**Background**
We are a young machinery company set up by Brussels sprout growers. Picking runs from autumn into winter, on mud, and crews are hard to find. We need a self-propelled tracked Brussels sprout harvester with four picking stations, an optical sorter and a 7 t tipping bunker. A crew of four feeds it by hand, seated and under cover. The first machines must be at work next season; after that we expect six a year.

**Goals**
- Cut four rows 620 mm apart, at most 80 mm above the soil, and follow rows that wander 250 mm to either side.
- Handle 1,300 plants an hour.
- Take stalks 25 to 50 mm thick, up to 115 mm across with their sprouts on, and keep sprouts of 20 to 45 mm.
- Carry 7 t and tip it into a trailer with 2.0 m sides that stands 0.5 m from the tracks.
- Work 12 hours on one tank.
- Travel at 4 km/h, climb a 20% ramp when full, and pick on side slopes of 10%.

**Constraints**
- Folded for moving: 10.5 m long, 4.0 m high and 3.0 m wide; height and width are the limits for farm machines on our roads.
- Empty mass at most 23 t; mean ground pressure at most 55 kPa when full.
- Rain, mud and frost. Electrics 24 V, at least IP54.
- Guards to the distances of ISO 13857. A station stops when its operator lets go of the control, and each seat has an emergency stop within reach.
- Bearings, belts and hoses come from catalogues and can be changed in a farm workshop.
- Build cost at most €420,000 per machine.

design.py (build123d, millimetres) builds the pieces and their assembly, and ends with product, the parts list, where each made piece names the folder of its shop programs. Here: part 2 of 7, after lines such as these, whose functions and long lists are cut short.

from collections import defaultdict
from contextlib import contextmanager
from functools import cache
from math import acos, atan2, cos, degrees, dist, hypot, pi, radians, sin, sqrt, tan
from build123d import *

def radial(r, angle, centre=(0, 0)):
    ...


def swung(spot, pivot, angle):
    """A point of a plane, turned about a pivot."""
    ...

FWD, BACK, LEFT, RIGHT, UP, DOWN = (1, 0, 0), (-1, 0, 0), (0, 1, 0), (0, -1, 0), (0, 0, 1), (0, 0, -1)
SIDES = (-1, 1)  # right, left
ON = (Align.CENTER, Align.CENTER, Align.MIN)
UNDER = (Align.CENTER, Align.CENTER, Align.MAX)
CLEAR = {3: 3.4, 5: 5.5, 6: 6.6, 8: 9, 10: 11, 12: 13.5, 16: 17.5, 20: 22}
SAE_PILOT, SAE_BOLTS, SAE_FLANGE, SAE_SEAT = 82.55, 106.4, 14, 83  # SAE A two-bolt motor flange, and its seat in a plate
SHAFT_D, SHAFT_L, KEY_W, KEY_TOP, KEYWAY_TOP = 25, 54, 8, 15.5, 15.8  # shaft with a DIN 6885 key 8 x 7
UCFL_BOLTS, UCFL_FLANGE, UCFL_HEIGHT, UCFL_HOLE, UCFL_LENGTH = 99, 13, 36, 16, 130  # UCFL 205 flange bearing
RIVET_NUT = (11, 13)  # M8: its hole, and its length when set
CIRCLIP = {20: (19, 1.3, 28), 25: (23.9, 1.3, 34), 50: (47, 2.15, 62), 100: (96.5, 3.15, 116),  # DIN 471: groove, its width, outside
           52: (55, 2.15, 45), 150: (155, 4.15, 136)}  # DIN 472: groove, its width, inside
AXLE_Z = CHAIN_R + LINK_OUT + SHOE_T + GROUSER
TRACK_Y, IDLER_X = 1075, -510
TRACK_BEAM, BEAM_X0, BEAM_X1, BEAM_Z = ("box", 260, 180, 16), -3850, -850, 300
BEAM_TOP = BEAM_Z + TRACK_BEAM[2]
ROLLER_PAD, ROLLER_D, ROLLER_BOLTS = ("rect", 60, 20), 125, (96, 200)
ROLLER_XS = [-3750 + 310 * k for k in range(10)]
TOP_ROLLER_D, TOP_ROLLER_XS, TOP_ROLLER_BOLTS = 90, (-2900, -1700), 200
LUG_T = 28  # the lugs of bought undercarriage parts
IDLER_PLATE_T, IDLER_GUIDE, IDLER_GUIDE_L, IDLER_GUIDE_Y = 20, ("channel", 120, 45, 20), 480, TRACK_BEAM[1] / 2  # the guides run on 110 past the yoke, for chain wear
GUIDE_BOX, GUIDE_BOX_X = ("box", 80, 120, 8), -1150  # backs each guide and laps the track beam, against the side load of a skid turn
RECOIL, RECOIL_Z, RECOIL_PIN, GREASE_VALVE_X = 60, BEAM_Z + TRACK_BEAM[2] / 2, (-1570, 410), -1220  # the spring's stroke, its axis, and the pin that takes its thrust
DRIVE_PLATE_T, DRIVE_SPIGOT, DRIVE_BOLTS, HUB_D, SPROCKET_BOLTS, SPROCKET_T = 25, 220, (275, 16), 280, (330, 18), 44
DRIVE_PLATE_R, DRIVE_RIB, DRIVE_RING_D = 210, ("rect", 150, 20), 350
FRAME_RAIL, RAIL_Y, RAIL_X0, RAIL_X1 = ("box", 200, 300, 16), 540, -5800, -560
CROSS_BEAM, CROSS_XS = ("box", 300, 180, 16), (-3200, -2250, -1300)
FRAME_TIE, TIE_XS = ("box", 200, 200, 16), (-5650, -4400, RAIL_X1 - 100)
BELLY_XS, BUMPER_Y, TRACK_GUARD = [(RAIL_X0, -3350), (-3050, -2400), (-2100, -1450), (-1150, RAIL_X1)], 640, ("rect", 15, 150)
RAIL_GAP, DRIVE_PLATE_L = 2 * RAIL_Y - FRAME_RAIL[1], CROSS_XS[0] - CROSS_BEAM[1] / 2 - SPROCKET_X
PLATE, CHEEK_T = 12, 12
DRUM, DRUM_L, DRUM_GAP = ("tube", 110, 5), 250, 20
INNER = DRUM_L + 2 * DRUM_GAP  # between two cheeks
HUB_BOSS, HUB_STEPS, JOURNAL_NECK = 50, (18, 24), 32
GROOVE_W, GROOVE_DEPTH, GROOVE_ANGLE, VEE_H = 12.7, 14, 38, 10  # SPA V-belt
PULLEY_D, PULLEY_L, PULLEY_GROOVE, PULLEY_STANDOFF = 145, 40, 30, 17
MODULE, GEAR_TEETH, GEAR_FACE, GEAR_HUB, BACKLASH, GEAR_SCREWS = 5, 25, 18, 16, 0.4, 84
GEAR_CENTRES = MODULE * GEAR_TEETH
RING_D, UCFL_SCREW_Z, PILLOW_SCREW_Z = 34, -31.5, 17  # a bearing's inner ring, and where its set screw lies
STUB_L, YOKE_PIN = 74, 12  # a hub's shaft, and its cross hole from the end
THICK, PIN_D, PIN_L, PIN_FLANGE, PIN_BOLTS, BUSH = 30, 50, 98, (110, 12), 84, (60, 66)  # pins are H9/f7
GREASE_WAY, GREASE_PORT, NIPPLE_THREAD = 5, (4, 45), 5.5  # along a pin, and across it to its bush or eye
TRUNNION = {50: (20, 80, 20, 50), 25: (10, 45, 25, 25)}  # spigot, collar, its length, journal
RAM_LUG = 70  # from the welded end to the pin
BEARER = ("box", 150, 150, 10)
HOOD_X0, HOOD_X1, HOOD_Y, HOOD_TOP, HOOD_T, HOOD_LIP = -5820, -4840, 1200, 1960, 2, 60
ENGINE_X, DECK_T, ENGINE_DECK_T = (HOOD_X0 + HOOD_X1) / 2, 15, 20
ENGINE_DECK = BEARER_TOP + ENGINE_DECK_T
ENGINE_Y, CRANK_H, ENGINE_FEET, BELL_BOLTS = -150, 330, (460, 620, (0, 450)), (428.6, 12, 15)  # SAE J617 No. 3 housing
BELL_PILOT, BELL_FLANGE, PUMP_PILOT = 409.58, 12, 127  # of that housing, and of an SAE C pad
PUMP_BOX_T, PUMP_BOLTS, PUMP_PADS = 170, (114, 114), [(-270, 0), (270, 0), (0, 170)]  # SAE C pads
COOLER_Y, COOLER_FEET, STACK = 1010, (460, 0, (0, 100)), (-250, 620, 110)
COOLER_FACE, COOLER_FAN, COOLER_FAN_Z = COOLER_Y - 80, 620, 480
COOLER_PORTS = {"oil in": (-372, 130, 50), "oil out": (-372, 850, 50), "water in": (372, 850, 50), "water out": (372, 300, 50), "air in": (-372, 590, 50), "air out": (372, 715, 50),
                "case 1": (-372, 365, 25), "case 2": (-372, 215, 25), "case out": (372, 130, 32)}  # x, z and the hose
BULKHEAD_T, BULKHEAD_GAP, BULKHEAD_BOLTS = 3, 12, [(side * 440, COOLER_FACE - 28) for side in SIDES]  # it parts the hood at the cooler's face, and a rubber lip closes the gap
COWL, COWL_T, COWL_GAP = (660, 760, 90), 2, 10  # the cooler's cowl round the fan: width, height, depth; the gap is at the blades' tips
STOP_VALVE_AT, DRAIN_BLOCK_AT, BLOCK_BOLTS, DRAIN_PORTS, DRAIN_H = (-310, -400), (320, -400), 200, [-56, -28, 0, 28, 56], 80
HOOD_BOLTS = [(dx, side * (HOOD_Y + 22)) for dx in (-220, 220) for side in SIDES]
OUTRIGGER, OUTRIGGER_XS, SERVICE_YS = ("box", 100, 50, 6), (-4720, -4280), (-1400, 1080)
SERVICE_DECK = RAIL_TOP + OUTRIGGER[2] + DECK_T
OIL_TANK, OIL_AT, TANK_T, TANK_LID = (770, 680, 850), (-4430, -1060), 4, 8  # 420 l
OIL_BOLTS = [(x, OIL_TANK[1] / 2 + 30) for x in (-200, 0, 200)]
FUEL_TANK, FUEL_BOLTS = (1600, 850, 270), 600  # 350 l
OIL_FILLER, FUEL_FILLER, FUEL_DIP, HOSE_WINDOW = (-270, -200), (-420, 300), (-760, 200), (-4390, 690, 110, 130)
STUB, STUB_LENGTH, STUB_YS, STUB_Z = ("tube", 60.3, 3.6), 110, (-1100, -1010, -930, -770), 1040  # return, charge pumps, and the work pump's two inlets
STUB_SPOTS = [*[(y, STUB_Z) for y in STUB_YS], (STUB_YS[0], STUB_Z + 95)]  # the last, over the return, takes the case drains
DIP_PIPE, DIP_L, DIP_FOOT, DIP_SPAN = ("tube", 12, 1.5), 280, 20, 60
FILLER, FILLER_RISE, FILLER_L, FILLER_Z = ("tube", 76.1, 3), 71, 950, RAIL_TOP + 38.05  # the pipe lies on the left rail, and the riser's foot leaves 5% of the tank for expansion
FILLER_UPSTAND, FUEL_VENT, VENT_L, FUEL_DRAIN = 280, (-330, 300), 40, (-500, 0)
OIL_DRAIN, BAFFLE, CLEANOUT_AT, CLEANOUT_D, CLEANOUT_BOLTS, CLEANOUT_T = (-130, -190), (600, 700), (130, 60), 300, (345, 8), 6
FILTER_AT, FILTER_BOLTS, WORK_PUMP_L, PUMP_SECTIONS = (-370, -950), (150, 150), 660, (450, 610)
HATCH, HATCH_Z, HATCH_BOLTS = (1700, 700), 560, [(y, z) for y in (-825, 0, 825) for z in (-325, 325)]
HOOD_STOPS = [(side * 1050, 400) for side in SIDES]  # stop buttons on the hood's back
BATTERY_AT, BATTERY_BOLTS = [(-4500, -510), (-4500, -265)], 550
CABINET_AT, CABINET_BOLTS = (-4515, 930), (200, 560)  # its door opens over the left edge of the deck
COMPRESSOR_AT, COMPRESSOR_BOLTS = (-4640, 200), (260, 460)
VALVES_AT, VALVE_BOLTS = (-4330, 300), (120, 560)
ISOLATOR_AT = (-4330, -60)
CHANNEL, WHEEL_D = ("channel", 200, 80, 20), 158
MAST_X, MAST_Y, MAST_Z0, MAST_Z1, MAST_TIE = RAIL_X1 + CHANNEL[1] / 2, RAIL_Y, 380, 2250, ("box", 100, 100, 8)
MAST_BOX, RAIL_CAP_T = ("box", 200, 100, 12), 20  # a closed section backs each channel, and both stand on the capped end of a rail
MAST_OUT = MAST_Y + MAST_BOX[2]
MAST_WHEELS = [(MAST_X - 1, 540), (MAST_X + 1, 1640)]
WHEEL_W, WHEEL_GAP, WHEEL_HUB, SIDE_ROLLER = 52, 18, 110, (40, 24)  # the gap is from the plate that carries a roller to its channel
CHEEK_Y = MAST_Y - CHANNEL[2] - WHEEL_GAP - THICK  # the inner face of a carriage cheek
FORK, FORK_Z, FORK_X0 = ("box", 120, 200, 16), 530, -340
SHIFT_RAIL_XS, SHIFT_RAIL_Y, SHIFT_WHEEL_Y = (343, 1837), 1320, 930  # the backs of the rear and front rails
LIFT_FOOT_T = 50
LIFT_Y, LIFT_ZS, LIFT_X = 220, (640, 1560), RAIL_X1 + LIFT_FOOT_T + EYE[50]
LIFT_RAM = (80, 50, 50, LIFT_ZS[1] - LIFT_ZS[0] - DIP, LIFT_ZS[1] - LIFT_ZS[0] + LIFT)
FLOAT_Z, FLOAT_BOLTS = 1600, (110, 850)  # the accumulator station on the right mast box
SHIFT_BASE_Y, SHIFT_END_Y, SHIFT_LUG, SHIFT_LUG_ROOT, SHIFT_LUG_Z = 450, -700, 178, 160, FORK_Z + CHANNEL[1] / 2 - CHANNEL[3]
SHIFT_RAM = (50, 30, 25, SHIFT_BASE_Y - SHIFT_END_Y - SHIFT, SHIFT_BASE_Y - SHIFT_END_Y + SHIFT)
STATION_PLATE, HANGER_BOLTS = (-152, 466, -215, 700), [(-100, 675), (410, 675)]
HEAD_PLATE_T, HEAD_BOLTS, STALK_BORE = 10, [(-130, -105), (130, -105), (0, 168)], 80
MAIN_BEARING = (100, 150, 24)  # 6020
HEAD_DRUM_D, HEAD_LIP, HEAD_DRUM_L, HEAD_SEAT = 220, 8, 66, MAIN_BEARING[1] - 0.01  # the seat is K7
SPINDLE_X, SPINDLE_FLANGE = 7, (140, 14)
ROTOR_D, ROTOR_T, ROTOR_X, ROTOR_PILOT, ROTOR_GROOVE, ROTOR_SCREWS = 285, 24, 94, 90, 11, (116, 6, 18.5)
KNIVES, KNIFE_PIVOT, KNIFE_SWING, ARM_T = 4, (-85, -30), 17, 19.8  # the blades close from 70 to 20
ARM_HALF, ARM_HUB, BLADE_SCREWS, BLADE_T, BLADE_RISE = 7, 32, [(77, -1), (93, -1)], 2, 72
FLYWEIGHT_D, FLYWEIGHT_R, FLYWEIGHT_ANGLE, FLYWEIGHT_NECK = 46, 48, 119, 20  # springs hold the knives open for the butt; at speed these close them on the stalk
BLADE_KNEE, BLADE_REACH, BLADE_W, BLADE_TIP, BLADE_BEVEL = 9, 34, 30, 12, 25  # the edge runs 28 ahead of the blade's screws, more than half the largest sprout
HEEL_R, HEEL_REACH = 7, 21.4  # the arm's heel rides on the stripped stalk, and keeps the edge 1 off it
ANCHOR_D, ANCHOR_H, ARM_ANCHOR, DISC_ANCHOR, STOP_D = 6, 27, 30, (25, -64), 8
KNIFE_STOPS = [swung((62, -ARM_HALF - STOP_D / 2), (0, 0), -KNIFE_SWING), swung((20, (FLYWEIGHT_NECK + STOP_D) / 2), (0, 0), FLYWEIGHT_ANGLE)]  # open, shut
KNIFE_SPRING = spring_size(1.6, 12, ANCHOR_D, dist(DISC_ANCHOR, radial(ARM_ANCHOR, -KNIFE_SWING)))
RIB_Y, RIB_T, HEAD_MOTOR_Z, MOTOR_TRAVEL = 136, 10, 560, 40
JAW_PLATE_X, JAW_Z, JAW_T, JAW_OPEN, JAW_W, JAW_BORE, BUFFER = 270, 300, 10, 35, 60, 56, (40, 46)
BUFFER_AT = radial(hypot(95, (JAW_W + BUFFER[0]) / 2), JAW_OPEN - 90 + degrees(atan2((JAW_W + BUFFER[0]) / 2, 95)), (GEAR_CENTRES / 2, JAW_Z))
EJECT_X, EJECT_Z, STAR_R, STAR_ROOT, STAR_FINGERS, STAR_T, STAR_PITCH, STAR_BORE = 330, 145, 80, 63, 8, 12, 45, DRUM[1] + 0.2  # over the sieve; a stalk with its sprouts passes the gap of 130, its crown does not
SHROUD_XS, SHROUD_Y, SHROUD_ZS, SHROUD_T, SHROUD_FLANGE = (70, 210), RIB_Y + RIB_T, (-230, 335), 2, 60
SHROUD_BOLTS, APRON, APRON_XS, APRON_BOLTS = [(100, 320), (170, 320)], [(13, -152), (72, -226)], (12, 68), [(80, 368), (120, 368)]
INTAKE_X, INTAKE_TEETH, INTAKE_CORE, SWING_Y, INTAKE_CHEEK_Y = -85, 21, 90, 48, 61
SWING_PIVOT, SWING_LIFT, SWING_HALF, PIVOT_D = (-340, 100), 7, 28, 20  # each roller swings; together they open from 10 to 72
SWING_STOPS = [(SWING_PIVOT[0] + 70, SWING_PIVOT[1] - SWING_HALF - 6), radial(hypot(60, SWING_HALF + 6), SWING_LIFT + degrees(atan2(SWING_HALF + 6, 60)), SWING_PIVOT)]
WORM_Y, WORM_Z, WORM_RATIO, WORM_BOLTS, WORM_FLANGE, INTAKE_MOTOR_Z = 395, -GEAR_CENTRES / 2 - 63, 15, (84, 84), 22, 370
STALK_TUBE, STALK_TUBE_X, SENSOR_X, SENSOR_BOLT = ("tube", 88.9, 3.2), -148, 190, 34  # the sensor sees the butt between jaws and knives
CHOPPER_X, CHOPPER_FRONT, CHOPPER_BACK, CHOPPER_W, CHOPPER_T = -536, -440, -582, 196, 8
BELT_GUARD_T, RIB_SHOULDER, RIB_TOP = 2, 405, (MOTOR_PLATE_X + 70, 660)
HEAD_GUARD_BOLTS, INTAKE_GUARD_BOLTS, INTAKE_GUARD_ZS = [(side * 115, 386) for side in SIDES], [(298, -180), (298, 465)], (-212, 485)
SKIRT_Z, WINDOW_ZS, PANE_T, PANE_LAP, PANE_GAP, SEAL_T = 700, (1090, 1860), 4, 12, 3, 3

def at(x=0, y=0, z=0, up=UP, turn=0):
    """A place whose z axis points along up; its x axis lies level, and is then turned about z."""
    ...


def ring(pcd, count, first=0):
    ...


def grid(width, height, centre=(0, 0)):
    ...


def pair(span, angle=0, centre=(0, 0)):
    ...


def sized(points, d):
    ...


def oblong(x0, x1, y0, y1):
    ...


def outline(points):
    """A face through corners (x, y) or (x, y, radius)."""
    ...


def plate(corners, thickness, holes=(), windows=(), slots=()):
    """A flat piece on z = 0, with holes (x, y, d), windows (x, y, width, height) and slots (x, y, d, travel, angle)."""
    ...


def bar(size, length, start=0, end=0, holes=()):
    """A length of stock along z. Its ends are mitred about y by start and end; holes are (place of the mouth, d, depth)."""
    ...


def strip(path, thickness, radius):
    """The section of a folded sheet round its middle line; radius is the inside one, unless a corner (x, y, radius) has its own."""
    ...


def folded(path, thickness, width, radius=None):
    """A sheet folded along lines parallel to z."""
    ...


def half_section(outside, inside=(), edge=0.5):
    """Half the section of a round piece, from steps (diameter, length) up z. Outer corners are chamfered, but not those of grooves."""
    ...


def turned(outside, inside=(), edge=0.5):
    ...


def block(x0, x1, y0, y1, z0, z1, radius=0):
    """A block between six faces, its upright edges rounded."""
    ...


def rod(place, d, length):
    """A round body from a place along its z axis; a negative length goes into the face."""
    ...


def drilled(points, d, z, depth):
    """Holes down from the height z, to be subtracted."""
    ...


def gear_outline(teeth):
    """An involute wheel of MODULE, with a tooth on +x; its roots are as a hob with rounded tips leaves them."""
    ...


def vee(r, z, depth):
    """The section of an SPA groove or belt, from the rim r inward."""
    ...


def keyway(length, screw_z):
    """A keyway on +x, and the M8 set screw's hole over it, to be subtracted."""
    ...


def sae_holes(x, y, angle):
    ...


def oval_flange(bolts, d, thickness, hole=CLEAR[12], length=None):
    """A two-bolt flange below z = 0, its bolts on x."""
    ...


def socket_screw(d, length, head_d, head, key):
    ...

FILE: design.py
def make_track_beam():
    mouths = [at(y, TRACK_BEAM[2] / 2, x + ROLLER_BOLTS[0] / 2 - BEAM_X0, LEFT) for x in TOP_ROLLER_XS for y, _ in pair(TOP_ROLLER_BOLTS)]
    cross = [(at(TRACK_BEAM[1] / 2, RECOIL_PIN[1] - RECOIL_Z, x - BEAM_X0, FWD), PIN_D, TRACK_BEAM[1]) for x in (RECOIL_PIN[0], GREASE_VALVE_X)]
    return bar(TRACK_BEAM, BEAM_X1 - BEAM_X0, holes=[(mouth, 16, TRACK_BEAM[3]) for mouth in mouths] + cross)


def make_roller_pad():
    mouths = [at(0, -ROLLER_PAD[2] / 2, x + dx - BEAM_X0, RIGHT) for x in ROLLER_XS for dx, _ in pair(ROLLER_BOLTS[0])]
    return bar(ROLLER_PAD, BEAM_X1 - BEAM_X0, holes=[(mouth, 16, ROLLER_PAD[2]) for mouth in mouths])


def make_idler_plate():
    """Yoke and recoil unit pass through it into the beam."""
    half, top = IDLER_GUIDE_Y, BEAM_TOP - AXLE_Z + 15
    right = [(84, -49), (84, -42), (113, -42), (113, 42), (84, 42), (84, 99)]
    with BuildPart() as piece:
        add(plate([(x, y, 15) for x, y in oblong(-half, half, -105, top)], IDLER_PLATE_T))
        extrude(outline(right + [(-x, y) for x, y in right[::-1]]), amount=IDLER_PLATE_T, dir=UP, mode=Mode.SUBTRACT)
    return piece.part


def make_drive_plate():
    """Laps the track beam's inner side as far as the first cross beam; the sprocket's axis is the origin."""
    r = DRIVE_PLATE_R
    return plate([(-r, -r, r - 5), (DRIVE_PLATE_L, -r), (DRIVE_PLATE_L, r), (-r, r, r - 5)], DRIVE_PLATE_T, [(0, 0, DRIVE_RING_D + 0.4)])


def make_drive_ring():
    """Its H8 pilot takes the chain's pull from the final drive's f7 spigot, and lies 65 from the seam"""
    with BuildPart() as piece:
        revolve(half_section([(DRIVE_RING_D, DRIVE_PLATE_T)], [(DRIVE_SPIGOT + 0.04, DRIVE_PLATE_T)], 1), Axis.Z)
        with Locations(*ring(*DRIVE_BOLTS)):
            Hole(CLEAR[20] / 2)
    return piece.part


def make_drive_rib():
    return bar(DRIVE_RIB, DRIVE_PLATE_L)


def make_cross_beam():
    length = 2 * TRACK_Y - TRACK_BEAM[1]
    return bar(CROSS_BEAM, length, holes=[(at(0, CROSS_BEAM[2] / 2, length / 2 + y, LEFT), 12, CROSS_BEAM[3]) for y, _ in pair(FUEL_BOLTS)])


def make_frame_rail():
    return bar(FRAME_RAIL, RAIL_X1 - RAIL_CAP_T - RAIL_X0)


def make_track_guard():
    return bar(TRACK_GUARD, GUIDE_BOX_X - BEAM_X0)


def belly_plate(k):
    return plate(oblong(0, BELLY_XS[k][1] - BELLY_XS[k][0], -RAIL_Y, RAIL_Y), PLATE, [(300, 0, 60)])  # with a drain


def make_rear_belly_plate():
    return belly_plate(0)


def make_middle_belly_plate():
    return belly_plate(1)


def make_front_belly_plate():
    return belly_plate(3)


def make_bumper():
    return bar(FRAME_TIE, 2 * BUMPER_Y)


def make_frame_tie():
    return bar(FRAME_TIE, RAIL_GAP)


# ---- Motors, bearings, drums, pulleys and gears

def keyed_shaft(length=SHAFT_L, inside=30):
    with BuildPart() as piece:
        add(rod(at(z=-inside), SHAFT_D, inside + length))
        add(block(0, KEY_TOP, -KEY_W / 2, KEY_W / 2, 14, 48))
    return piece.part


def motor_case(housing, length, ports):
    """A hydraulic motor behind its flange, with two ports on +y; the shaft is +z."""
    with BuildPart() as piece:
        add(oval_flange(SAE_BOLTS, 92, SAE_FLANGE))
        Cylinder(SAE_PILOT / 2, 6, align=ON)
        Cylinder(36, length, align=UNDER)
        add(housing)
        add([rod(at(x, 0, -ports, LEFT), 22, 56) for x, _ in pair(36)])
        add(rod(at(z=-30), SHAFT_D + 0.1, 40), mode=Mode.SUBTRACT)
    return piece.part


def make_orbital_motor():
    return motor_case(rod(at(z=-45), 78, -95), 140, 110)


def make_orbital_motor_shaft():
    return keyed_shaft()


def make_small_orbital_motor():
    return motor_case(rod(at(z=-45), 78, -85), 130, 110)


def make_small_orbital_motor_shaft():
    return keyed_shaft()


def make_gear_motor():
    with BuildPart() as piece:
        add(motor_case(block(-39, 39, -46, 46, -130, -35, 22), 130, 90))
        add(rod(at(z=-25.05), 40.1, 12.1), mode=Mode.SUBTRACT)
    return piece.part


def make_gear_motor_shaft():
    with BuildPart() as piece:
        add([keyed_shaft(), rod(at(z=-25), 40, 12)])
    return piece.part


def make_chopper_motor():
    return motor_case(block(-39, 39, -46, 46, -140, -35, 22), 140, 90)


def make_chopper_motor_shaft():
    return keyed_shaft()


def make_bearing_hub():
    with BuildPart() as piece:
        add(oval_flange(UCFL_BOLTS, 70, SAE_FLANGE))
        Cylinder(34, 60, align=UNDER)
        chamfer(piece.edges().sort_by(Axis.Z)[0], 6)
        add(rod(at(), SHAFT_D + 0.1, -50), mode=Mode.SUBTRACT)
    return piece.part


def stub_shaft(inside):
    with BuildPart() as piece:
        add(keyed_shaft(STUB_L, inside))
        add(rod(at(-20, 0, STUB_L - YOKE_PIN, FWD), 8, 40), mode=Mode.SUBTRACT)
    return piece.part


def make_bearing_hub_shaft():
    return stub_shaft(50)


def make_flange_bearing():
    with BuildPart() as piece:
        add(oval_flange(UCFL_BOLTS, 68, UCFL_FLANGE, UCFL_HOLE, UCFL_LENGTH))
        Cylinder(32, 27, align=UNDER)
        Hole(RING_D / 2 + 0.05)
    return piece.part


def bearing_ring(z0, z1, screw_z):
    with BuildPart() as piece:
        add(rod(at(z=z0), RING_D, z1 - z0))
        Hole(SHAFT_D / 2)
        add(rod(at(0, 0, screw_z, LEFT), 6, RING_D), mode=Mode.SUBTRACT)
    return piece.part


def make_flange_bearing_ring():
    return bearing_ring(-UCFL_HEIGHT, -2, UCFL_SCREW_Z)


def make_drum_tube():
    return bar(DRUM, DRUM_L)


def make_drum_hub():
    with BuildPart() as piece:
        revolve(half_section([(HUB_BOSS, HUB_STEPS[0]), (DRUM[1] - 2 * DRUM[2] - 0.4, HUB_STEPS[1])], [(SHAFT_D, sum(HUB_STEPS))]), Axis.Z)
        add(keyway(sum(HUB_STEPS), HUB_STEPS[0] / 2), mode=Mode.SUBTRACT)
    return piece.part


def make_drum_journal():
    return turned([(DRUM[1] - 2 * DRUM[2] - 0.4, 15), (JOURNAL_NECK, DRUM_GAP + CHEEK_T + 2), (SHAFT_D, UCFL_HEIGHT)])


def make_tail_roller_axle():
    with BuildPart() as piece:
        Cylinder(SHAFT_D / 2, INNER)
        add([rod(at(z=side * INNER / 2), 12, -side * 25) for side in SIDES], mode=Mode.SUBTRACT)
    return piece.part


def make_tail_roller():
    with BuildPart() as piece:
        Cylinder(DRUM[1] / 2, DRUM_L)
        Hole(SHAFT_D / 2 + 0.05)
    return piece.part


def make_pulley():
    with BuildPart() as piece:
        revolve(half_section([(HUB_BOSS, PULLEY_L / 2), (PULLEY_D, PULLEY_L / 2)], [(SHAFT_D, PULLEY_L)]), Axis.Z)
        revolve(vee(PULLEY_D / 2, PULLEY_GROOVE, GROOVE_DEPTH), Axis.Z, mode=Mode.SUBTRACT)
        add(keyway(PULLEY_L, PULLEY_L / 4), mode=Mode.SUBTRACT)
    return piece.part


def vee_belt(d, centres):
    """Round a wheel of d at the origin and a motor pulley on +y."""
    lean = degrees(acos((d - PULLEY_D) / 2 / centres))
    ends = [(radial(d / 2, 90 + side * lean), radial(PULLEY_D / 2, 90 + side * lean, (0, centres))) for side in SIDES]
    with BuildPart() as piece:
        with BuildLine() as path:
            ThreePointArc(ends[0][0], (0, -d / 2), ends[1][0])
            Line(*ends[1])
            ThreePointArc(ends[1][1], (0, centres + PULLEY_D / 2), ends[0][1])
            Line(*ends[0][::-1])
        sweep(Rot(0, 0, 90 - lean) * vee(d / 2, 0, VEE_H), path.wire())
    return piece.part


def make_spur_gear():
    with BuildPart() as piece:
        extrude(gear_outline(GEAR_TEETH), amount=GEAR_FACE, dir=UP)
        Cylinder(HUB_BOSS / 2, GEAR_FACE + GEAR_HUB, align=ON)
        Hole(SHAFT_D / 2)
        add(keyway(GEAR_FACE + GEAR_HUB, GEAR_FACE + GEAR_HUB / 2), mode=Mode.SUBTRACT)
        add(drilled(pair(GEAR_SCREWS, 90), 8, GEAR_FACE, GEAR_FACE), mode=Mode.SUBTRACT)
    return piece.part


# ---- Pins, bushes and cylinders

def pin_blank():
    with BuildPart() as piece:
        revolve(half_section([(PIN_D - 0.06, PIN_L), PIN_FLANGE], edge=1), Axis.Z)
        with Locations(*pair(PIN_BOLTS)):
            Hole(CLEAR[12] / 2)
    return piece.part


def make_flanged_pin():
    top, (port, height) = PIN_L + PIN_FLANGE[1], GREASE_PORT
    with BuildPart() as piece:
        add(pin_blank())
        add([rod(at(z=top), 6, -10), rod(at(z=top), GREASE_WAY, height - port / 2 - 1 - top), rod(at(0, -PIN_D / 2, height, LEFT), port, PIN_D)], mode=Mode.SUBTRACT)
    return piece.part


def make_bush():
    """Pressing in closes its bore to PIN_D."""
    return turned([(BUSH[0] + 0.09, BUSH[1])], [(PIN_D + 0.08, BUSH[1])], 1)


def pivot_boss_blank():
    return turned([(100, BUSH[1])], [(BUSH[0] - 0.6, BUSH[1])], 1.2)


def make_pivot_boss():
    """Bored in line with its mate after welding."""
    with BuildPart() as piece:
        add(pivot_boss_blank())
        Hole(BUSH[0] / 2)
    return piece.part


def trunnion(d):
    (spigot, collar, collar_l, journal), (groove, width, _) = TRUNNION[d], CIRCLIP[d]
    return turned([(d - 0.5, spigot), (collar, collar_l), (d - 0.06, journal), (groove, width), (d - 0.06, 5)])


def make_large_trunnion():
    return trunnion(50)


def make_small_trunnion():
    return trunnion(25)


def lug(length, thickness=PLATE, root=70):
    """Welded on at x = 0."""
    return plate([(0, -root / 2), (length + 35, -35, 30), (length + 35, 35, 30), (0, root / 2)], thickness, [(length, 0, 25)])


def make_ram_lug():
    return lug(RAM_LUG)


def ram_barrel(size):
    """The base eye is the origin, and the cylinder lies along x."""
    bore, piston_rod, pin, shut, opened = size
    start = pin * 0.9 + 25
    room = opened - shut + bore / 2
    with BuildPart() as piece:
        Cylinder(pin * 0.9, pin - 1)
        add(block(0, start, -pin * 0.5, pin * 0.5, 1 - pin / 2, pin / 2 - 1))
        add(rod(at(start - 10, 0, 0, FWD), bore * 1.2, room + bore / 2 + 10))
        add([rod(at(x, 0, 0, LEFT), 20, bore * 0.6 + 14) for x in (start + 6, start + room)])  # ports; the holding valve and encoder are left out
        add([rod(at(start, 0, 0, FWD), bore + 0.1, room), rod(at(start, 0, 0, FWD), piston_rod + 0.1, shut)], mode=Mode.SUBTRACT)
        Hole(pin / 2)
    return piece.part


def ram_rod(size):
    """The rod's eye is the origin, and the piston lies on -x."""
    bore, piston_rod, pin, shut, _ = size
    back = pin * 0.9 + 25 - shut
    with BuildPart() as piece:
        Cylinder(pin * 0.9, pin - 1)
        add(block(-pin * 1.3, 0, -pin * 0.4, pin * 0.4, 1 - pin / 2, pin / 2 - 1))
        add([rod(at(back, 0, 0, FWD), piston_rod, -back - pin * 1.2), rod(at(back, 0, 0, FWD), bore, bore / 2)])
        Hole(pin / 2)
    return piece.part


def make_stop_button():
    with BuildPart() as piece:
        add([block(-20, 20, -15, 20, 0, 8, 6), block(-36, 36, 18, 90, 0, 55, 8)])
        add([rod(at(0, 54, 55), 22, 14), rod(at(0, 54, 69), 44, 14)])
        Hole(CLEAR[8] / 2)
    return piece.part


# ---- Engine bay and tanks

def make_engine_bearer():
    return bar(BEARER, 2 * HOOD_Y)


def make_engine_deck():
    corners = [(x, y, 15) for x, y in oblong(HOOD_X0 - ENGINE_X, HOOD_X1 - ENGINE_X, -HOOD_Y - 40, HOOD_Y + 40)]
    feet = [(x, y + ENGINE_Y) for x, y in grid(*ENGINE_FEET)] + [(x, y + COOLER_Y) for x, y in pair(*COOLER_FEET)]
    units = grid(*FILTER_BOLTS, FILTER_AT) + pair(BLOCK_BOLTS, 0, STOP_VALVE_AT) + pair(BLOCK_BOLTS, 0, DRAIN_BLOCK_AT)
    return plate(corners, ENGINE_DECK_T, [*sized(feet, 16), *sized(HOOD_BOLTS + BULKHEAD_BOLTS, 8), *sized(units, 12)], [(0, -950, 500, 300), (0, 300, 300, 500)])


def make_engine():
    """The crankshaft lies along y from the flywheel housing; z = 0 is the deck."""
    with BuildPart() as piece:
        add(rod(at(0, 0, CRANK_H, LEFT), 470, 130))
        add([block(-170, 170, 130, 800, 200, 640, 30), block(-140, 140, 160, 770, 50, 200, 40), block(-130, 150, 140, 790, 640, 790, 40)])  # block, sump, head
        add([rod(at(STACK[0], 140, 760, LEFT), 230, 620), rod(at(STACK[0], STACK[1], 760), STACK[2], 420), rod(at(-150, 420, 600, BACK), 170, 130)])  # exhaust, turbocharger
        add([rod(at(250, 150, 780, LEFT), 220, 430), rod(at(240, 600, 520, LEFT), 150, 190), rod(at(230, 130, 290, LEFT), 130, 280)])  # air filter, alternator, starter
        add([rod(at(0, 800, COOLER_FAN_Z, LEFT), 140, 190), rod(at(0, 960, COOLER_FAN_Z, LEFT), COOLER_FAN, 60)])  # fan
        for x, y in grid(*ENGINE_FEET):
            add([block(x - 45, x + 45, y - 45, y + 110, 0, LUG_T, 12), rod(at(x, y + 70, 0), 70, 230), block(min(x, 0), max(x, 0), y + 30, y + 95, 200, 240)])
        add(drilled(grid(*ENGINE_FEET), CLEAR[16], LUG_T, LUG_T), mode=Mode.SUBTRACT)
        add([rod(at(0, 0, CRANK_H, LEFT), BELL_PILOT, 8), *[rod(at(x, 0, CRANK_H + z, LEFT), 10, 25) for x, z in ring(*BELL_BOLTS)]], mode=Mode.SUBTRACT)
    return piece.part


def make_pump_gearbox():
    """The input is the origin, and the pumps stand on +z."""
    with BuildPart() as piece:
        add([rod(at(), 470, BELL_FLANGE), rod(at(), BELL_PILOT - 0.08, -6), rod(at(), 300, 70)])
        add([block(-390, 390, -90, 90, 70, PUMP_BOX_T, 60), block(-120, 120, -140, 260, 70, PUMP_BOX_T, 60)])
        add(drilled(ring(*BELL_BOLTS), CLEAR[10], BELL_FLANGE, BELL_FLANGE) + drilled(PUMP_PADS, PUMP_PILOT, PUMP_BOX_T, 14), mode=Mode.SUBTRACT)
        add([hole for pad in PUMP_PADS for hole in drilled(grid(*PUMP_BOLTS, pad), 12, PUMP_BOX_T, 25)], mode=Mode.SUBTRACT)
    return piece.part


def pump(length):
    with BuildPart() as piece:
        add([rod(at(), PUMP_PILOT - 0.05, -12), block(-73, 73, -73, 73, 0, 25, 12), rod(at(), 120, 90), block(-85, 85, -80, 80, 90, length, 45), block(-45, 45, 70, 125, 120, length - 40, 8)])
        add(drilled(grid(*PUMP_BOLTS), CLEAR[12], 25, 25), mode=Mode.SUBTRACT)
    return piece.part


def make_travel_pump():
    return pump(340)


def make_work_pump():
    return pump(WORK_PUMP_L)


def make_return_filter():
    return footed(grid(*FILTER_BOLTS), (190, 190), rod(at(), 150, 300), block(-85, 85, -65, 65, 300, 420, 20), rod(at(z=420), 120, 25))


def make_cooler():
    (width, height, depth), face = COWL, COOLER_FACE - COOLER_Y
    with BuildPart() as piece:
        add([block(-400, 400, face, 60, 70, 900, 15), block(-280, 280, -50, 130, 0, LUG_T, 10), block(-170, 170, -50, 50, 0, 70)])
        add([block(-360, 360, 50, 61, z, z + 18) for z in range(120, 860, 60)], mode=Mode.SUBTRACT)
        add(drilled(pair(*COOLER_FEET), CLEAR[16], LUG_T, LUG_T), mode=Mode.SUBTRACT)
        with BuildSketch(Plane(at(0, face, COOLER_FAN_Z, RIGHT))):
            RectangleRounded(width, height, 10)
        extrude(amount=depth)
        with BuildSketch(Plane(at(0, face, COOLER_FAN_Z, RIGHT))):
            RectangleRounded(width - 2 * COWL_T, height - 2 * COWL_T, 8)
        extrude(amount=depth - COWL_T, mode=Mode.SUBTRACT)
        add(rod(at(0, face, COOLER_FAN_Z, RIGHT), COOLER_FAN + 2 * COWL_GAP, depth), mode=Mode.SUBTRACT)
    return piece.part


def hood_inside():
    """Half the width, and the height."""
    return (HOOD_X1 - HOOD_X0) / 2 - HOOD_T, HOOD_TOP - HOOD_T - ENGINE_DECK


def make_bulkhead():
    """Lies against the cooler at y = 0, and stands on its foot flange."""
    (half, height), middle = (size - BULKHEAD_GAP for size in hood_inside()), BULKHEAD_T / 2
    with BuildPart() as piece:
        extrude(Plane.YZ * strip([(-50, middle), (-middle, middle), (-middle, height)], BULKHEAD_T, 4), amount=half, both=True)
        with BuildSketch(Plane.XZ):
            with Locations((0, COOLER_FAN_Z)):
                RectangleRounded(COWL[0] + 8, COWL[1] + 8, 10)
            for x, z, hose in COOLER_PORTS.values():
                with Locations((x, z)):
                    Circle(hose / 2 + 5)
        extrude(amount=BULKHEAD_T, mode=Mode.SUBTRACT)
        add(drilled([(x, y - COOLER_FACE) for x, y in BULKHEAD_BOLTS], CLEAR[8], BULKHEAD_T, BULKHEAD_T), mode=Mode.SUBTRACT)
    return piece.part


def make_bulkhead_seal():
    half, height = hood_inside()
    right = [(half - 0.5, 10), (half - 0.5, height - 0.5, 20)], [(half - 40, height - 40, 10), (half - 40, 10)]
    mirrored = lambda corners: [(-x, *rest) for x, *rest in corners[::-1]]
    return plate([*right[0], *mirrored(right[0]), *mirrored(right[1]), *right[1]], SEAL_T)


def make_travel_stop_valve():
    return footed(pair(BLOCK_BOLTS), (240, 100), block(-75, 75, -50, 50, 0, 110, 4), *[rod(at(x, 0, 110), 45, 70) for x, _ in pair(70)])


def make_drain_block():
    return footed(pair(BLOCK_BOLTS), (240, 70), block(-75, 75, -35, 35, 0, DRAIN_H - 10, 4), *[rod(at(x, 0, 0), 24, DRAIN_H) for x in DRAIN_PORTS])


def make_hood_top():
    """Folded along y, which is its z."""
    half, top = (HOOD_X1 - HOOD_X0 - HOOD_T) / 2, -HOOD_T / 2
    with BuildPart() as piece:
        add(folded([(-half, -HOOD_LIP), (-half, top), (half, top), (half, -HOOD_LIP)], HOOD_T, 2 * HOOD_Y, 20))
        add(rod(at(STACK[0], 10, HOOD_Y - ENGINE_Y - STACK[1], RIGHT), STACK[2] + 50, 20), mode=Mode.SUBTRACT)
    return piece.part


def make_hood_front():
    """Open at the foot, so that the hood lifts off over the hoses."""
    top = HOOD_TOP - HOOD_LIP - ENGINE_DECK
    return plate([(-HOOD_Y, 0), (-1150, 0), (-1150, 230, 20), (400, 230, 20), (400, 0), (HOOD_Y, 0), (HOOD_Y, top), (-HOOD_Y, top)], HOOD_T)


def make_hood_back():
    nuts = sized([(y, HATCH_Z + z) for y, z in HATCH_BOLTS] + HOOD_STOPS, RIVET_NUT[0])
    return plate(oblong(-HOOD_Y, HOOD_Y, 0, HOOD_TOP - HOOD_LIP - ENGINE_DECK), HOOD_T, nuts, [(0, HATCH_Z, HATCH[0] - 100, HATCH[1] - 100)])


def make_service_hatch():
    vents = [(y, z, 20, 300, 0) for y in (-600, -200, 200, 600) for z in range(-150, 250, 50)]
    return plate([(x, y, 15) for x, y in oblong(-HATCH[0] / 2, HATCH[0] / 2, -HATCH[1] / 2, HATCH[1] / 2)], HOOD_T, sized(HATCH_BOLTS, CLEAR[8]), slots=vents)


def hood_end(vents, width):
    """Stands on its foot flange, which points to +x."""
    half, height = hood_inside()
    with BuildPart() as piece:
        extrude(Plane.XZ * strip([(40, HOOD_T / 2), (-HOOD_T / 2, HOOD_T / 2), (-HOOD_T / 2, height)], HOOD_T, 3), amount=half, both=True)
        extrude(Plane.YZ * outline([(-half, 0), (half, 0), (half, height, 20), (-half, height, 20)]), amount=50, both=True, mode=Mode.INTERSECT)
        with BuildSketch(Plane.YZ):
            for y, z, length in vents:
                with Locations((y, z)):
                    SlotCenterToCenter(length, width)
        extrude(amount=10, both=True, mode=Mode.SUBTRACT)
        add(drilled([(y - HOOD_Y, x) for x, y in HOOD_BOLTS if y > 0], CLEAR[8], HOOD_T, HOOD_T), mode=Mode.SUBTRACT)
    return piece.part


def make_hood_left_end():
    return hood_end([(y, z, 360) for y in (-215, 215) for z in range(150, 900, 50)], 36)


def make_hood_right_end():
    return hood_end([(120, z, 220) for z in (380, 430, 480)], 24)


def make_intake_cowl():
    return folded([(0, 300), (0, 240), (90, 170), (90, 0)], HOOD_T, 300, 10)


def make_outrigger():
    return bar(OUTRIGGER, SERVICE_YS[1] - SERVICE_YS[0])


def make_service_deck():
    x0, x1, step_y = OIL_AT[0] - OIL_TANK[0] / 2, OIL_AT[0] + OIL_TANK[0] / 2, -RAIL_Y - 120
    corners = [(x0, SERVICE_YS[0]), (x1, SERVICE_YS[0]), (x1, step_y), (-4200, step_y, 10), (-4200, SERVICE_YS[1], 15), (x0, SERVICE_YS[1], 15)]
    holes = [(OIL_AT[0] + x, OIL_AT[1] + y) for x, y in OIL_BOLTS] + [p for spot in BATTERY_AT for p in pair(BATTERY_BOLTS, 0, spot)]
    holes += grid(*CABINET_BOLTS[::-1], CABINET_AT) + grid(*COMPRESSOR_BOLTS, COMPRESSOR_AT) + grid(*VALVE_BOLTS, VALVES_AT) + pair(110, 0, ISOLATOR_AT)
    return plate(corners, DECK_T, [*sized(holes, 12), (OIL_AT[0] + OIL_DRAIN[0], OIL_AT[1] + OIL_DRAIN[1], 60)], [HOSE_WINDOW])


def tank_wall(size, thickness=TANK_T):
    """Two sides; two of them close the tank."""
    x, y = size[0] / 2, size[1] / 2
    return folded([(-x, thickness / 2 - y), (x - thickness / 2, thickness / 2 - y), (x - thickness / 2, y - thickness)], thickness, size[2])


def tank_lid(size, holes):
    return plate([(x, y, 8) for x, y in oblong(-size[0] / 2, size[0] / 2, -size[1] / 2, size[1] / 2)], TANK_LID, holes)


def make_oil_tank_wall():
    return tank_wall(OIL_TANK)


def make_oil_tank_port_wall():
    with BuildPart() as piece:
        add(tank_wall(OIL_TANK))
        add([rod(at(OIL_TANK[0] / 2, OIL_AT[1] - y, z - SERVICE_DECK - PLATE, FWD), STUB[1] + 0.2, -TANK_T) for y, z in STUB_SPOTS], mode=Mode.SUBTRACT)
    return piece.part


def make_tank_stub():
    return bar(STUB, STUB_LENGTH)


def make_oil_tank_lid():
    return tank_lid(OIL_TANK, [(*OIL_FILLER, FILLER[1] - 2 * FILLER[2]), (*CLEANOUT_AT, CLEANOUT_D), *sized([(CLEANOUT_AT[0] + x, CLEANOUT_AT[1] + y) for x, y in ring(*CLEANOUT_BOLTS)], 8)])


def make_tank_baffle():
    """Leads the returning oil round the whole tank before it reaches the pumps' inlets."""
    return plate(oblong(0, BAFFLE[0], 0, BAFFLE[1]), TANK_T)


def cleanout(thickness, holes=()):
    half = CLEANOUT_BOLTS[0] / 2 + 20
    return plate([(x, y, half - 20) for x, y in oblong(-half, half, -half, half)], thickness, [*holes, *sized(ring(*CLEANOUT_BOLTS), CLEAR[8])])


def make_cleanout_cover():
    return cleanout(CLEANOUT_T)


def make_cleanout_gasket():
    return cleanout(SEAL_T, [(0, 0, CLEANOUT_D)])


def make_oil_tank_base():
    return plate(oblong(-OIL_TANK[0] / 2, OIL_TANK[0] / 2, -OIL_TANK[1] / 2, OIL_TANK[1] / 2 + 55), PLATE, [*sized(OIL_BOLTS, CLEAR[12]), (*OIL_DRAIN, 20)])


def make_fuel_tank_wall():
    return tank_wall(FUEL_TANK)


def make_fuel_tank_lid():
    return tank_lid(FUEL_TANK, [(*FUEL_FILLER, FILLER[1] + 0.2), *sized([FUEL_VENT, *pair(DIP_SPAN, 90, FUEL_DIP)], DIP_PIPE[1] + 0.2)])


def make_dip_pipe():
    return bar(DIP_PIPE, DIP_L)


def make_filler_riser():
    return bar(FILLER, FILLER_RISE, end=-45)


def make_filler_pipe():
    return bar(FILLER, FILLER_L, start=-45, end=-45)


def make_filler_upstand():
    return bar(FILLER, FILLER_UPSTAND, start=-45)


def make_vent_pipe():
    return bar(DIP_PIPE, VENT_L)


def make_fuel_tank_base():
    span = CROSS_XS[-1] - CROSS_XS[0]
    return plate(oblong(-span / 2 - 40, span / 2 + 40, -FUEL_TANK[1] / 2, FUEL_TANK[1] / 2), PLATE, [*sized(grid(span, FUEL_BOLTS), CLEAR[12]), (*FUEL_DRAIN, 20)])


def make_filler_neck():
    return turned([(FILLER[1], 40), (110, 50)], [(FILLER[1] - 2 * FILLER[2], 70), (0, 20)], 0)


def footed(bolts, foot, *solids):
    """A bought unit on a foot, with bolt holes."""
    with BuildPart() as piece:
        add([block(-foot[0] / 2, foot[0] / 2, -foot[1] / 2, foot[1] / 2, 0, PLATE, 8), *solids])
        add(drilled(bolts, CLEAR[12], PLATE, PLATE), mode=Mode.SUBTRACT)
    return piece.part


def make_battery():
    return footed(pair(BATTERY_BOLTS), (584, 223), block(-256, 256, -111, 111, 0, 200, 8), *[rod(at(215, y, 200), 19, 20) for y in (-70, 70)])


def make_isolator():
    return footed(pair(110), (140, 80), block(-38, 38, -38, 38, 0, 70, 8), block(-30, 30, -8, 8, 70, 100, 4))


def make_control_cabinet():
    return footed(grid(*CABINET_BOLTS), (260, 600), block(-125, 125, -255, 255, 0, 650, 10), block(-135, -125, -235, 235, 40, 630))


def make_compressor():
    return footed(grid(*COMPRESSOR_BOLTS), (300, 500), rod(at(0, -200, 150, LEFT), 290, 400), block(-110, 110, -190, 40, 280, 520, 30), rod(at(0, 40, 390, LEFT), 150, 190))

def valve_bank(sections):
    pitch = 500 / sections
    slices = [block(-55, 55, y + 2, y + pitch - 2, 0, 150, 4) for y in (pitch * k - 250 for k in range(sections))]
    coils = [rod(at(-115, pitch * (k + 0.5) - 250, 70, FWD), min(pitch - 6, 40), 230) for k in range(sections)]
    return footed(grid(*VALVE_BOLTS), (160, 600), block(-45, 45, -250, 250, 0, 130), *slices, *coils)


def make_valve_bank():
    return valve_bank(7)


# ---- Mast and carriage

def make_mast_post():
    return bar(CHANNEL, MAST_Z1 - MAST_Z0)


def make_mast_box():
    """Tapped for the float station; it serves left and right."""
    mouths = [at(x, -MAST_BOX[2] / 2, z - MAST_Z0, RIGHT) for x, z in grid(*FLOAT_BOLTS, (0, FLOAT_Z))]
    return bar(MAST_BOX, MAST_Z1 - MAST_Z0, holes=[(mouth, 12, MAST_BOX[3]) for mouth in mouths])


def make_float_station():
    """Valve block below and accumulator above, along y."""
    with BuildPart() as bottle:
        add(rod(at(0, -200, 135, LEFT), 230, 550))
        fillet(edges().filter_by(GeomType.CIRCLE), 75)
    valves = block(-60, 60, -400, -220, 0, 190, 4), rod(at(0, -310, 190), 45, 70)
    clamp = rod(at(0, 130, 135, LEFT), 240, 30), block(-60, 60, 130, 160, 0, 60)
    return footed(grid(*FLOAT_BOLTS), (150, 900), *valves, rod(at(0, -220, 135, LEFT), 60, 600), bottle.part, *clamp)


def make_rail_cap():
    return plate([(x, y, 10) for x, y in oblong(-FRAME_RAIL[1] / 2, FRAME_RAIL[1] / 2, 0, FRAME_RAIL[2])], RAIL_CAP_T)


def make_mast_tie():
    return bar(MAST_TIE, 2 * MAST_OUT)


def make_lift_foot():
    return plate([(x, y, 10) for x, y in oblong(-LIFT_Y - 80, LIFT_Y + 80, -55, 55)], LIFT_FOOT_T, sized(pair(2 * LIFT_Y), 50))


def make_carriage_cheek():
    low, high = FORK_Z - FORK[2] / 2, FORK_Z + FORK[2] / 2
    corners = [(MAST_X - 85, low, 20), (120, low), (120, high), (-40, high, 15), (-330, MAST_WHEELS[1][1] + 90, 30), (MAST_X - 85, MAST_WHEELS[1][1] + 90, 30)]
    return plate(corners, THICK, sized(MAST_WHEELS, 50))


def make_carriage_head():
    return plate(oblong(-CHEEK_Y, CHEEK_Y, -70, 80), THICK, sized(pair(2 * LIFT_Y), 50))


def make_fork_arm():
    return bar(FORK, SHIFT_RAIL_XS[1] - FORK_X0)


def make_fork_tie():
    return bar(FORK, 2 * (CHEEK_Y - FORK[1]))


def make_front_shift_rail():
    return bar(CHANNEL, 2 * SHIFT_RAIL_Y)


def make_rear_shift_rail():
    return bar(CHANNEL, SHIFT_RAIL_Y - CHEEK_Y)


def make_shift_lug():
    return lug(SHIFT_LUG, THICK, SHIFT_LUG_ROOT)


def make_cabin_lug():
    return lug(RAM_LUG, THICK, SHIFT_LUG_ROOT)


def make_mast_roller_stud():
    """Stands on a plate at z = 0."""
    spigot, collar, collar_l, _ = TRUNNION[PIN_D]
    web = WHEEL_GAP + CHANNEL[2] - CHANNEL[3]
    with BuildPart() as piece:
        add([rod(at(z=-spigot), PIN_D - 0.5, spigot), rod(at(), collar, collar_l + 1), rod(at(z=collar_l + 1), WHEEL_HUB, WHEEL_W)])
        add(rod(at(-SIDE_ROLLER[1] / 2, 0, web - 0.5 - SIDE_ROLLER[0] / 2, FWD), *SIDE_ROLLER))
    return piece.part


def make_mast_roller():
    with BuildPart() as piece:
        revolve(Pos(0, 0, TRUNNION[PIN_D][2] + 1) * half_section([(WHEEL_D, WHEEL_W)], [(WHEEL_HUB + 0.1, WHEEL_W)], 1.5), Axis.Z)
    return piece.part


def make_lift_cylinder():
    return ram_barrel(LIFT_RAM)


def make_lift_rod():
    return ram_rod(LIFT_RAM)


def make_shift_cylinder():
    return ram_barrel(SHIFT_RAM)


def make_shift_rod():
    return ram_rod(SHIFT_RAM)


# ---- Station frame

def motor_slots(x, y):
    """Room for a motor to slide upright and tension its belt."""
    return [(x, y, SAE_SEAT, MOTOR_TRAVEL, 90), *[(px, py, CLEAR[12], MOTOR_TRAVEL, 90) for px, py in pair(SAE_BOLTS, 0, (x, y))]]


def make_station_plate():
    y0, y1, z0, z1 = STATION_PLATE
    holes = [(0, 0, STALK_BORE + 20), *sized(HEAD_BOLTS, 12), *sized(HANGER_BOLTS, CLEAR[12]), *sized(grid(*WORM_BOLTS, (WORM_Y, WORM_Z)), CLEAR[12]), *sized(INTAKE_GUARD_BOLTS, 8)]
    windows = [(0, HEAD_MOTOR_Z, 170, 160), (0, 340, 200, 200), (245, 375, 120, 110), (325, 560, 240, 130)]
    return plate([(x, y, 15) for x, y in oblong(y0, y1, z0, z1)], PLATE, holes, windows, [*motor_slots(WORM_Y, INTAKE_MOTOR_Z), (WORM_Y + 50, WORM_Z, 40, 100, 0)])


def make_station_rib():
    return plate([(0, 220), (150, 290), (JAW_PLATE_X, 290), (JAW_PLATE_X, RIB_SHOULDER), RIB_TOP, (0, RIB_TOP[1])], RIB_T, sized(SHROUD_BOLTS + APRON_BOLTS, 8))


def make_motor_plate():
    return plate(oblong(-RIB_Y, RIB_Y, -85, 85), PLATE, slots=motor_slots(0, 0))


def make_jaw_plate():
    corners = [(-180, 215, 10), (-45, 215), (0, 255, 15), (45, 215), (180, 215, 10), (180, 400, 10), (-180, 400, 10)]
    pivot = (-GEAR_CENTRES / 2, JAW_Z)
    holes = [*sae_holes(GEAR_CENTRES / 2, JAW_Z, 90), (*pivot, 36), *sized(pair(UCFL_BOLTS, 90, pivot), 12), *[(side * BUFFER_AT[0], BUFFER_AT[1], 8) for side in SIDES]]
    return plate(corners, PLATE, holes + sized(HEAD_GUARD_BOLTS, 8))


def make_head_belt_guard():
    """Lies over the ribs, and is bolted to the jaw plate."""
    front, top = JAW_PLATE_X + PLATE + BELT_GUARD_T / 2, RIB_TOP[1] + BELT_GUARD_T
    with BuildPart() as piece:
        extrude(Plane.XZ * strip([(front, 372), (front, RIB_SHOULDER), (RIB_TOP[0] + 5, top), (12, top)], BELT_GUARD_T, 3), amount=RIB_Y + 3, both=True)
        add([rod(at(front - 5, y, z, FWD), CLEAR[8], 10) for y, z in HEAD_GUARD_BOLTS], mode=Mode.SUBTRACT)
    return piece.part


def make_intake_belt_guard():
    """From its lower end up; x and y are the station's."""
    (low, high), foot, face = INTAKE_GUARD_ZS, BELT_GUARD_T / 2, PULLEY_STANDOFF + PULLEY_L
    with BuildPart() as piece:
        add(folded([(foot, 284), (foot, 315), (face, 315), (face, 470)], BELT_GUARD_T, high - low))
        add([rod(at(0, y, z - low, FWD), CLEAR[8], BELT_GUARD_T) for y, z in INTAKE_GUARD_BOLTS], mode=Mode.SUBTRACT)
    return piece.part


def eject_cheek(holes, slots=()):
    seat, x0, x1, foot = JAW_PLATE_X + PLATE, EJECT_X - 70, EJECT_X + 65, -EJECT_Z - 70
    corners = [(x0, foot, 20), (x1, foot, 20), (x1, 230, 20), (seat + 40, 390), (seat, 390), (seat, 212), (x0, 190)]
    return plate(corners, CHEEK_T, holes, slots=slots)


def make_eject_motor_cheek():
    return eject_cheek([hole for side in SIDES for hole in sae_holes(EJECT_X, side * EJECT_Z, 90)])


def make_eject_bearing_cheek():
    bolts = [spot for side in SIDES for spot in pair(UCFL_BOLTS, 90, (EJECT_X, side * EJECT_Z))]
    return eject_cheek(sized(bolts, 12), [(EJECT_X + 50, side * EJECT_Z, JOURNAL_NECK + 4, 100, 0) for side in SIDES])


def star_outline():
    finger = [(STAR_ROOT, -10), (STAR_R, -STAR_T / 2), (STAR_R, STAR_T / 2), (STAR_ROOT, 10)]
    return [swung(corner, (0, 0), 360 * k / STAR_FINGERS) for k in range(STAR_FINGERS) for corner in finger]


def make_eject_star():
    return plate(star_outline(), STAR_T, [(0, 0, STAR_BORE)])


def hood_half(side):
    """Beside the rotor and its belt, and open below over the sieve; from its foot up, x and y are the station's."""
    (x0, x1), (foot, top), y = SHROUD_XS, SHROUD_ZS, side * (SHROUD_Y + SHROUD_T / 2)
    with BuildPart() as piece:
        add(folded([(x0, y), (x1 - SHROUD_T / 2, y), (x1 - SHROUD_T / 2, side * (SHROUD_Y + SHROUD_T - SHROUD_FLANGE))], SHROUD_T, top - foot))
        add(block(x1 - 15, x1 + 1, -2 * SHROUD_Y, 2 * SHROUD_Y, JAW_Z - 20 - foot, top - foot), mode=Mode.SUBTRACT)
        add([rod(at(x, y - 5, z - foot, LEFT), CLEAR[8], 10) for x, z in SHROUD_BOLTS], mode=Mode.SUBTRACT)
    return piece.part


def make_head_hood():
    """The left half, which carries the stalk sensor."""
    with BuildPart() as piece:
        add(hood_half(1))
        add([rod(at(SENSOR_X, 0, z - SHROUD_ZS[0], LEFT), d, 2 * SHROUD_Y) for z, d in ((0, 22), (SENSOR_BOLT, RIVET_NUT[0]))], mode=Mode.SUBTRACT)
    return piece.part


def make_right_head_hood():
    return hood_half(-1)


def make_apron_cheek():
    """Behind a half of the hood, and over it."""
    (x0, x1), foot, ledge, front, top = APRON_XS, SHROUD_ZS[0], SHROUD_ZS[1] + 3, APRON_BOLTS[1][0] + 20, APRON_BOLTS[1][1] + 25
    return plate([(x0, foot, 5), (x1, foot, 5), (x1, ledge, 3), (front, ledge, 5), (front, top, 5), (x0, top, 5)], SHROUD_T, sized(APRON_BOLTS, CLEAR[8]))


def make_hood_apron():
    """Leads what falls behind the rotor on to the sieve."""
    return plate(oblong(0, round(dist(*APRON)), -SHROUD_Y, SHROUD_Y), SHROUD_T)


def make_intake_cheek():
    corners = [(-PLATE, -205), (-PLATE, -145), (-230, -145, 20), (-230, 170, 15), (CHOPPER_FRONT, 170), (CHOPPER_FRONT, -205)]
    return plate(corners, CHEEK_T, [*[(SWING_PIVOT[0], side * SWING_PIVOT[1], PIVOT_D) for side in SIDES], *sized(SWING_STOPS, 12)])


def make_stalk_tube():
    """Leads the stripped stalk into the chopper, and keeps its end in line for the next one to push."""
    return bar(STALK_TUBE, STALK_TUBE_X - CHOPPER_FRONT + CHOPPER_T)


def make_stalk_sensor():
    """Its lens is the origin, and looks along -z."""
    with BuildPart() as piece:
        add([block(-18, SENSOR_BOLT + 12, -14, 14, 0, 8, 4), block(-18, 18, -14, 14, 0, 45, 4), rod(at(), 18, -8)])
        add(drilled([(SENSOR_BOLT, 0)], CLEAR[8], 8, 8), mode=Mode.SUBTRACT)
    return piece.part


def make_gear_lug():
    centre = (INTAKE_X, GEAR_CENTRES / 2)
    return plate([(-PLATE, 20), (-PLATE, 170), (-185, 100, 20), (-185, 20, 20)], PLATE, [(*centre, 36), *sized(pair(UCFL_BOLTS, 0, centre), 12)])


# ---- Knife head

def make_head_plate():
    return plate([(-150, -145, 5), (150, -145, 5), (150, 80, 5), (35, 195, 5), (-35, 195, 5), (-150, 80, 5)], HEAD_PLATE_T, [(0, 0, 130), *sized(HEAD_BOLTS, CLEAR[12])])


def head_drum(seat):
    _, outside, width = MAIN_BEARING
    groove, groove_w, _ = CIRCLIP[outside]
    return turned([(HEAD_DRUM_D, HEAD_DRUM_L)], [(outside - 12, HEAD_LIP), (seat, 2 * width), (groove, groove_w), (seat, HEAD_DRUM_L - HEAD_LIP - 2 * width - groove_w)])


def make_head_drum():
    """Its seat is bored after welding."""
    return head_drum(HEAD_SEAT)


def make_head_spindle():
    bore, _, width = MAIN_BEARING
    (groove, groove_w, _), seat = CIRCLIP[bore], bore + 0.02  # m5
    start = HEAD_PLATE_T + HEAD_LIP - SPINDLE_X
    flange = ROTOR_X - SPINDLE_X
    steps = [(seat, start - groove_w), (groove, groove_w), (seat, 2 * width), (bore + 7, flange - SPINDLE_FLANGE[1] - start - 2 * width), SPINDLE_FLANGE, (ROTOR_PILOT - 0.05, ROTOR_T)]
    with BuildPart() as piece:
        revolve(half_section(steps, [(STALK_BORE, flange + ROTOR_T)]), Axis.Z)
        add(drilled(ring(*ROTOR_SCREWS), 8, flange, SPINDLE_FLANGE[1]), mode=Mode.SUBTRACT)
    return piece.part


def make_main_bearing():
    return turned([(MAIN_BEARING[1], MAIN_BEARING[2])], [(117.1, MAIN_BEARING[2])], 1)


def make_main_bearing_ring():
    return turned([(117, MAIN_BEARING[2])], [(MAIN_BEARING[0], MAIN_BEARING[2])], 1)


def knife_places():
    return [Rot(0, 0, 360 * k / KNIVES) * Pos(*KNIFE_PIVOT, ROTOR_T) for k in range(KNIVES)]


def make_rotor_disc():
    with BuildPart() as piece:
        revolve(half_section([(ROTOR_D, ROTOR_T)], [(ROTOR_PILOT, ROTOR_T)], 1), Axis.Z)
        revolve(vee(ROTOR_D / 2, ROTOR_GROOVE, GROOVE_DEPTH), Axis.Z, mode=Mode.SUBTRACT)
        with Locations([(x, y, ROTOR_T) for x, y in ring(*ROTOR_SCREWS)]):
            CounterSinkHole(CLEAR[8] / 2, 8.96, counter_sink_angle=90)
        for *spot, d in ((0, 0, 10), (*DISC_ANCHOR, ANCHOR_D), *sized(KNIFE_STOPS, STOP_D)):
            with Locations([knife * Pos(*spot) for knife in knife_places()]):
                Hole(d / 2)
    return piece.part


def make_rotor_screw():
    with BuildPart() as piece:
        add(socket_screw(8, 35, 8, 0, 5))
        Cone(4, 8.96, 4.96, align=UNDER)
        extrude(outline(ring(5.8, 6)), amount=-4, mode=Mode.SUBTRACT)
    return piece.part


def make_knife_arm():
    with BuildPart() as piece:
        with BuildSketch():
            Circle(ARM_HUB / 2)
            add(outline([(0, -ARM_HALF), (101, -ARM_HALF, 2), (101, ARM_HALF, 2), (0, ARM_HALF)]))
            with PolarLocations(FLYWEIGHT_R, 1, FLYWEIGHT_ANGLE):
                Circle(FLYWEIGHT_D / 2)
                Rectangle(FLYWEIGHT_R, FLYWEIGHT_NECK, align=(Align.MAX, Align.CENTER))
            with Locations((-KNIFE_PIVOT[0], HEEL_REACH - HEEL_R)):
                Circle(HEEL_R)
                Rectangle(2 * HEEL_R, HEEL_REACH - HEEL_R, align=(Align.CENTER, Align.MAX))
            fillet([v for v in vertices() if hypot(v.X, v.Y) < 35 or dist((v.X, v.Y), (-KNIFE_PIVOT[0], ARM_HALF)) < HEEL_R + 0.1], 5.5)
        extrude(amount=ARM_T)
        for points, d in (([(0, 0)], 12), ([(ARM_ANCHOR, 0)], ANCHOR_D), (BLADE_SCREWS, 5)):
            with Locations(points):
                Hole(d / 2)
    return piece.part


def blade_place():
    """The blade on its arm: it lies in its own xy plane, and its foot is folded up from y = 0."""
    return Pos(-KNIFE_PIVOT[0], BLADE_KNEE, ARM_T + BLADE_T / 2) * Rot(BLADE_RISE, 0, 0) * Pos(0, 0, -BLADE_T / 2)


def blade_blank():
    middle = BLADE_T / 2
    with BuildPart() as piece:
        extrude(Plane.YZ * strip([radial(BLADE_KNEE + 9, 180 - BLADE_RISE, (0, middle)), (0, middle), (BLADE_REACH, middle)], BLADE_T, 4), amount=BLADE_W / 2, both=True)
        for side in SIDES:
            extrude(outline([(side * BLADE_W / 2, 9), (side * BLADE_W / 2, BLADE_REACH), (side * BLADE_TIP / 2, BLADE_REACH)]), amount=5, both=True, mode=Mode.SUBTRACT)
        add([rod(blade_place().inverse() * at(x, y, ARM_T - 1), CLEAR[5], BLADE_T + 2) for x, y in BLADE_SCREWS], mode=Mode.SUBTRACT)
    return piece.part


def make_knife_blade():
    run = BLADE_T / tan(radians(BLADE_BEVEL))
    with BuildPart() as piece:
        add(blade_blank())
        extrude(Plane.YZ * outline([(BLADE_REACH, 0), (BLADE_REACH, BLADE_T), (BLADE_REACH - run, BLADE_T)]), amount=BLADE_W, both=True, mode=Mode.SUBTRACT)
    return piece.part


def make_blade_screw():
    with BuildPart() as piece:
        Cone(4.75, 2.5, 2.75, align=ON)
        Cylinder(2.5, 12, align=UNDER)
        extrude(Plane.XY.offset(2.75) * outline(ring(3.5, 6)), amount=-2, mode=Mode.SUBTRACT)
    return piece.part


def make_pivot_screw():
    with BuildPart() as piece:
        add(socket_screw(10, 36, 18, 9, 6))
        Cylinder(5.98, 20, align=UNDER)
        extrude(Plane.XY.offset(9) * outline(ring(6.9, 6)), amount=-5, mode=Mode.SUBTRACT)
    return piece.part


def make_knife_stop():
    return turned([(STOP_D, 30)])


def anchor_pin(d, length):
    """Its head stands on z = 0, and keeps a spring's hook on."""
    with BuildPart() as piece:
        revolve(Pos(0, 0, -length) * half_section([(d, length), (1.75 * d, d / 2)]), Axis.Z)
    return piece.part


def make_arm_anchor():
    return anchor_pin(ANCHOR_D, 30)


def make_disc_anchor():
    return anchor_pin(ANCHOR_D, 50)


def coil(size):
    wire, outer, pin, length = size
    with BuildPart() as piece:
        revolve(half_section([(outer, length)], [(outer - 2 * wire, length)], 0), Axis.Z)
        add([rod(at(0, -outer, z, LEFT), pin + 0.1, 2 * outer) for z, _ in pair(length - wire - pin - 0.1, 0, (length / 2, 0))], mode=Mode.SUBTRACT)
    return piece.part


def make_knife_spring():
    return coil(KNIFE_SPRING)


def make_head_belt():
    return vee_belt(ROTOR_D, HEAD_MOTOR_Z)


# ---- Centring jaws

def make_centring_arm():
    """Hangs from its pivot, shut round a stalk at -x."""
    stalk = (-GEAR_CENTRES / 2, -JAW_Z)
    with BuildPart() as piece:
        with BuildSketch():
            add(outline([(-JAW_W / 2, 58, 25), (-JAW_W / 2, 30 - JAW_Z), (0, -JAW_Z), (JAW_W / 2, 70 - JAW_Z, 40), (JAW_W / 2, 58, 25)]))
            with Locations(stalk):
                Circle(70)
                Circle(JAW_BORE / 2, mode=Mode.SUBTRACT)
            add(outline(oblong(stalk[0] - 80, stalk[0] + 1, stalk[1] - 80, stalk[1] + 80)), mode=Mode.SUBTRACT)
            Circle(17, mode=Mode.SUBTRACT)
            with Locations(*pair(GEAR_SCREWS, 90)):
                Circle(CLEAR[8] / 2, mode=Mode.SUBTRACT)
        extrude(amount=JAW_T)
    return piece.part


def make_buffer():
    with BuildPart() as piece:
        Cylinder(BUFFER[0] / 2, BUFFER[1], align=ON)
        Cylinder(4, 10, align=UNDER)
    return piece.part
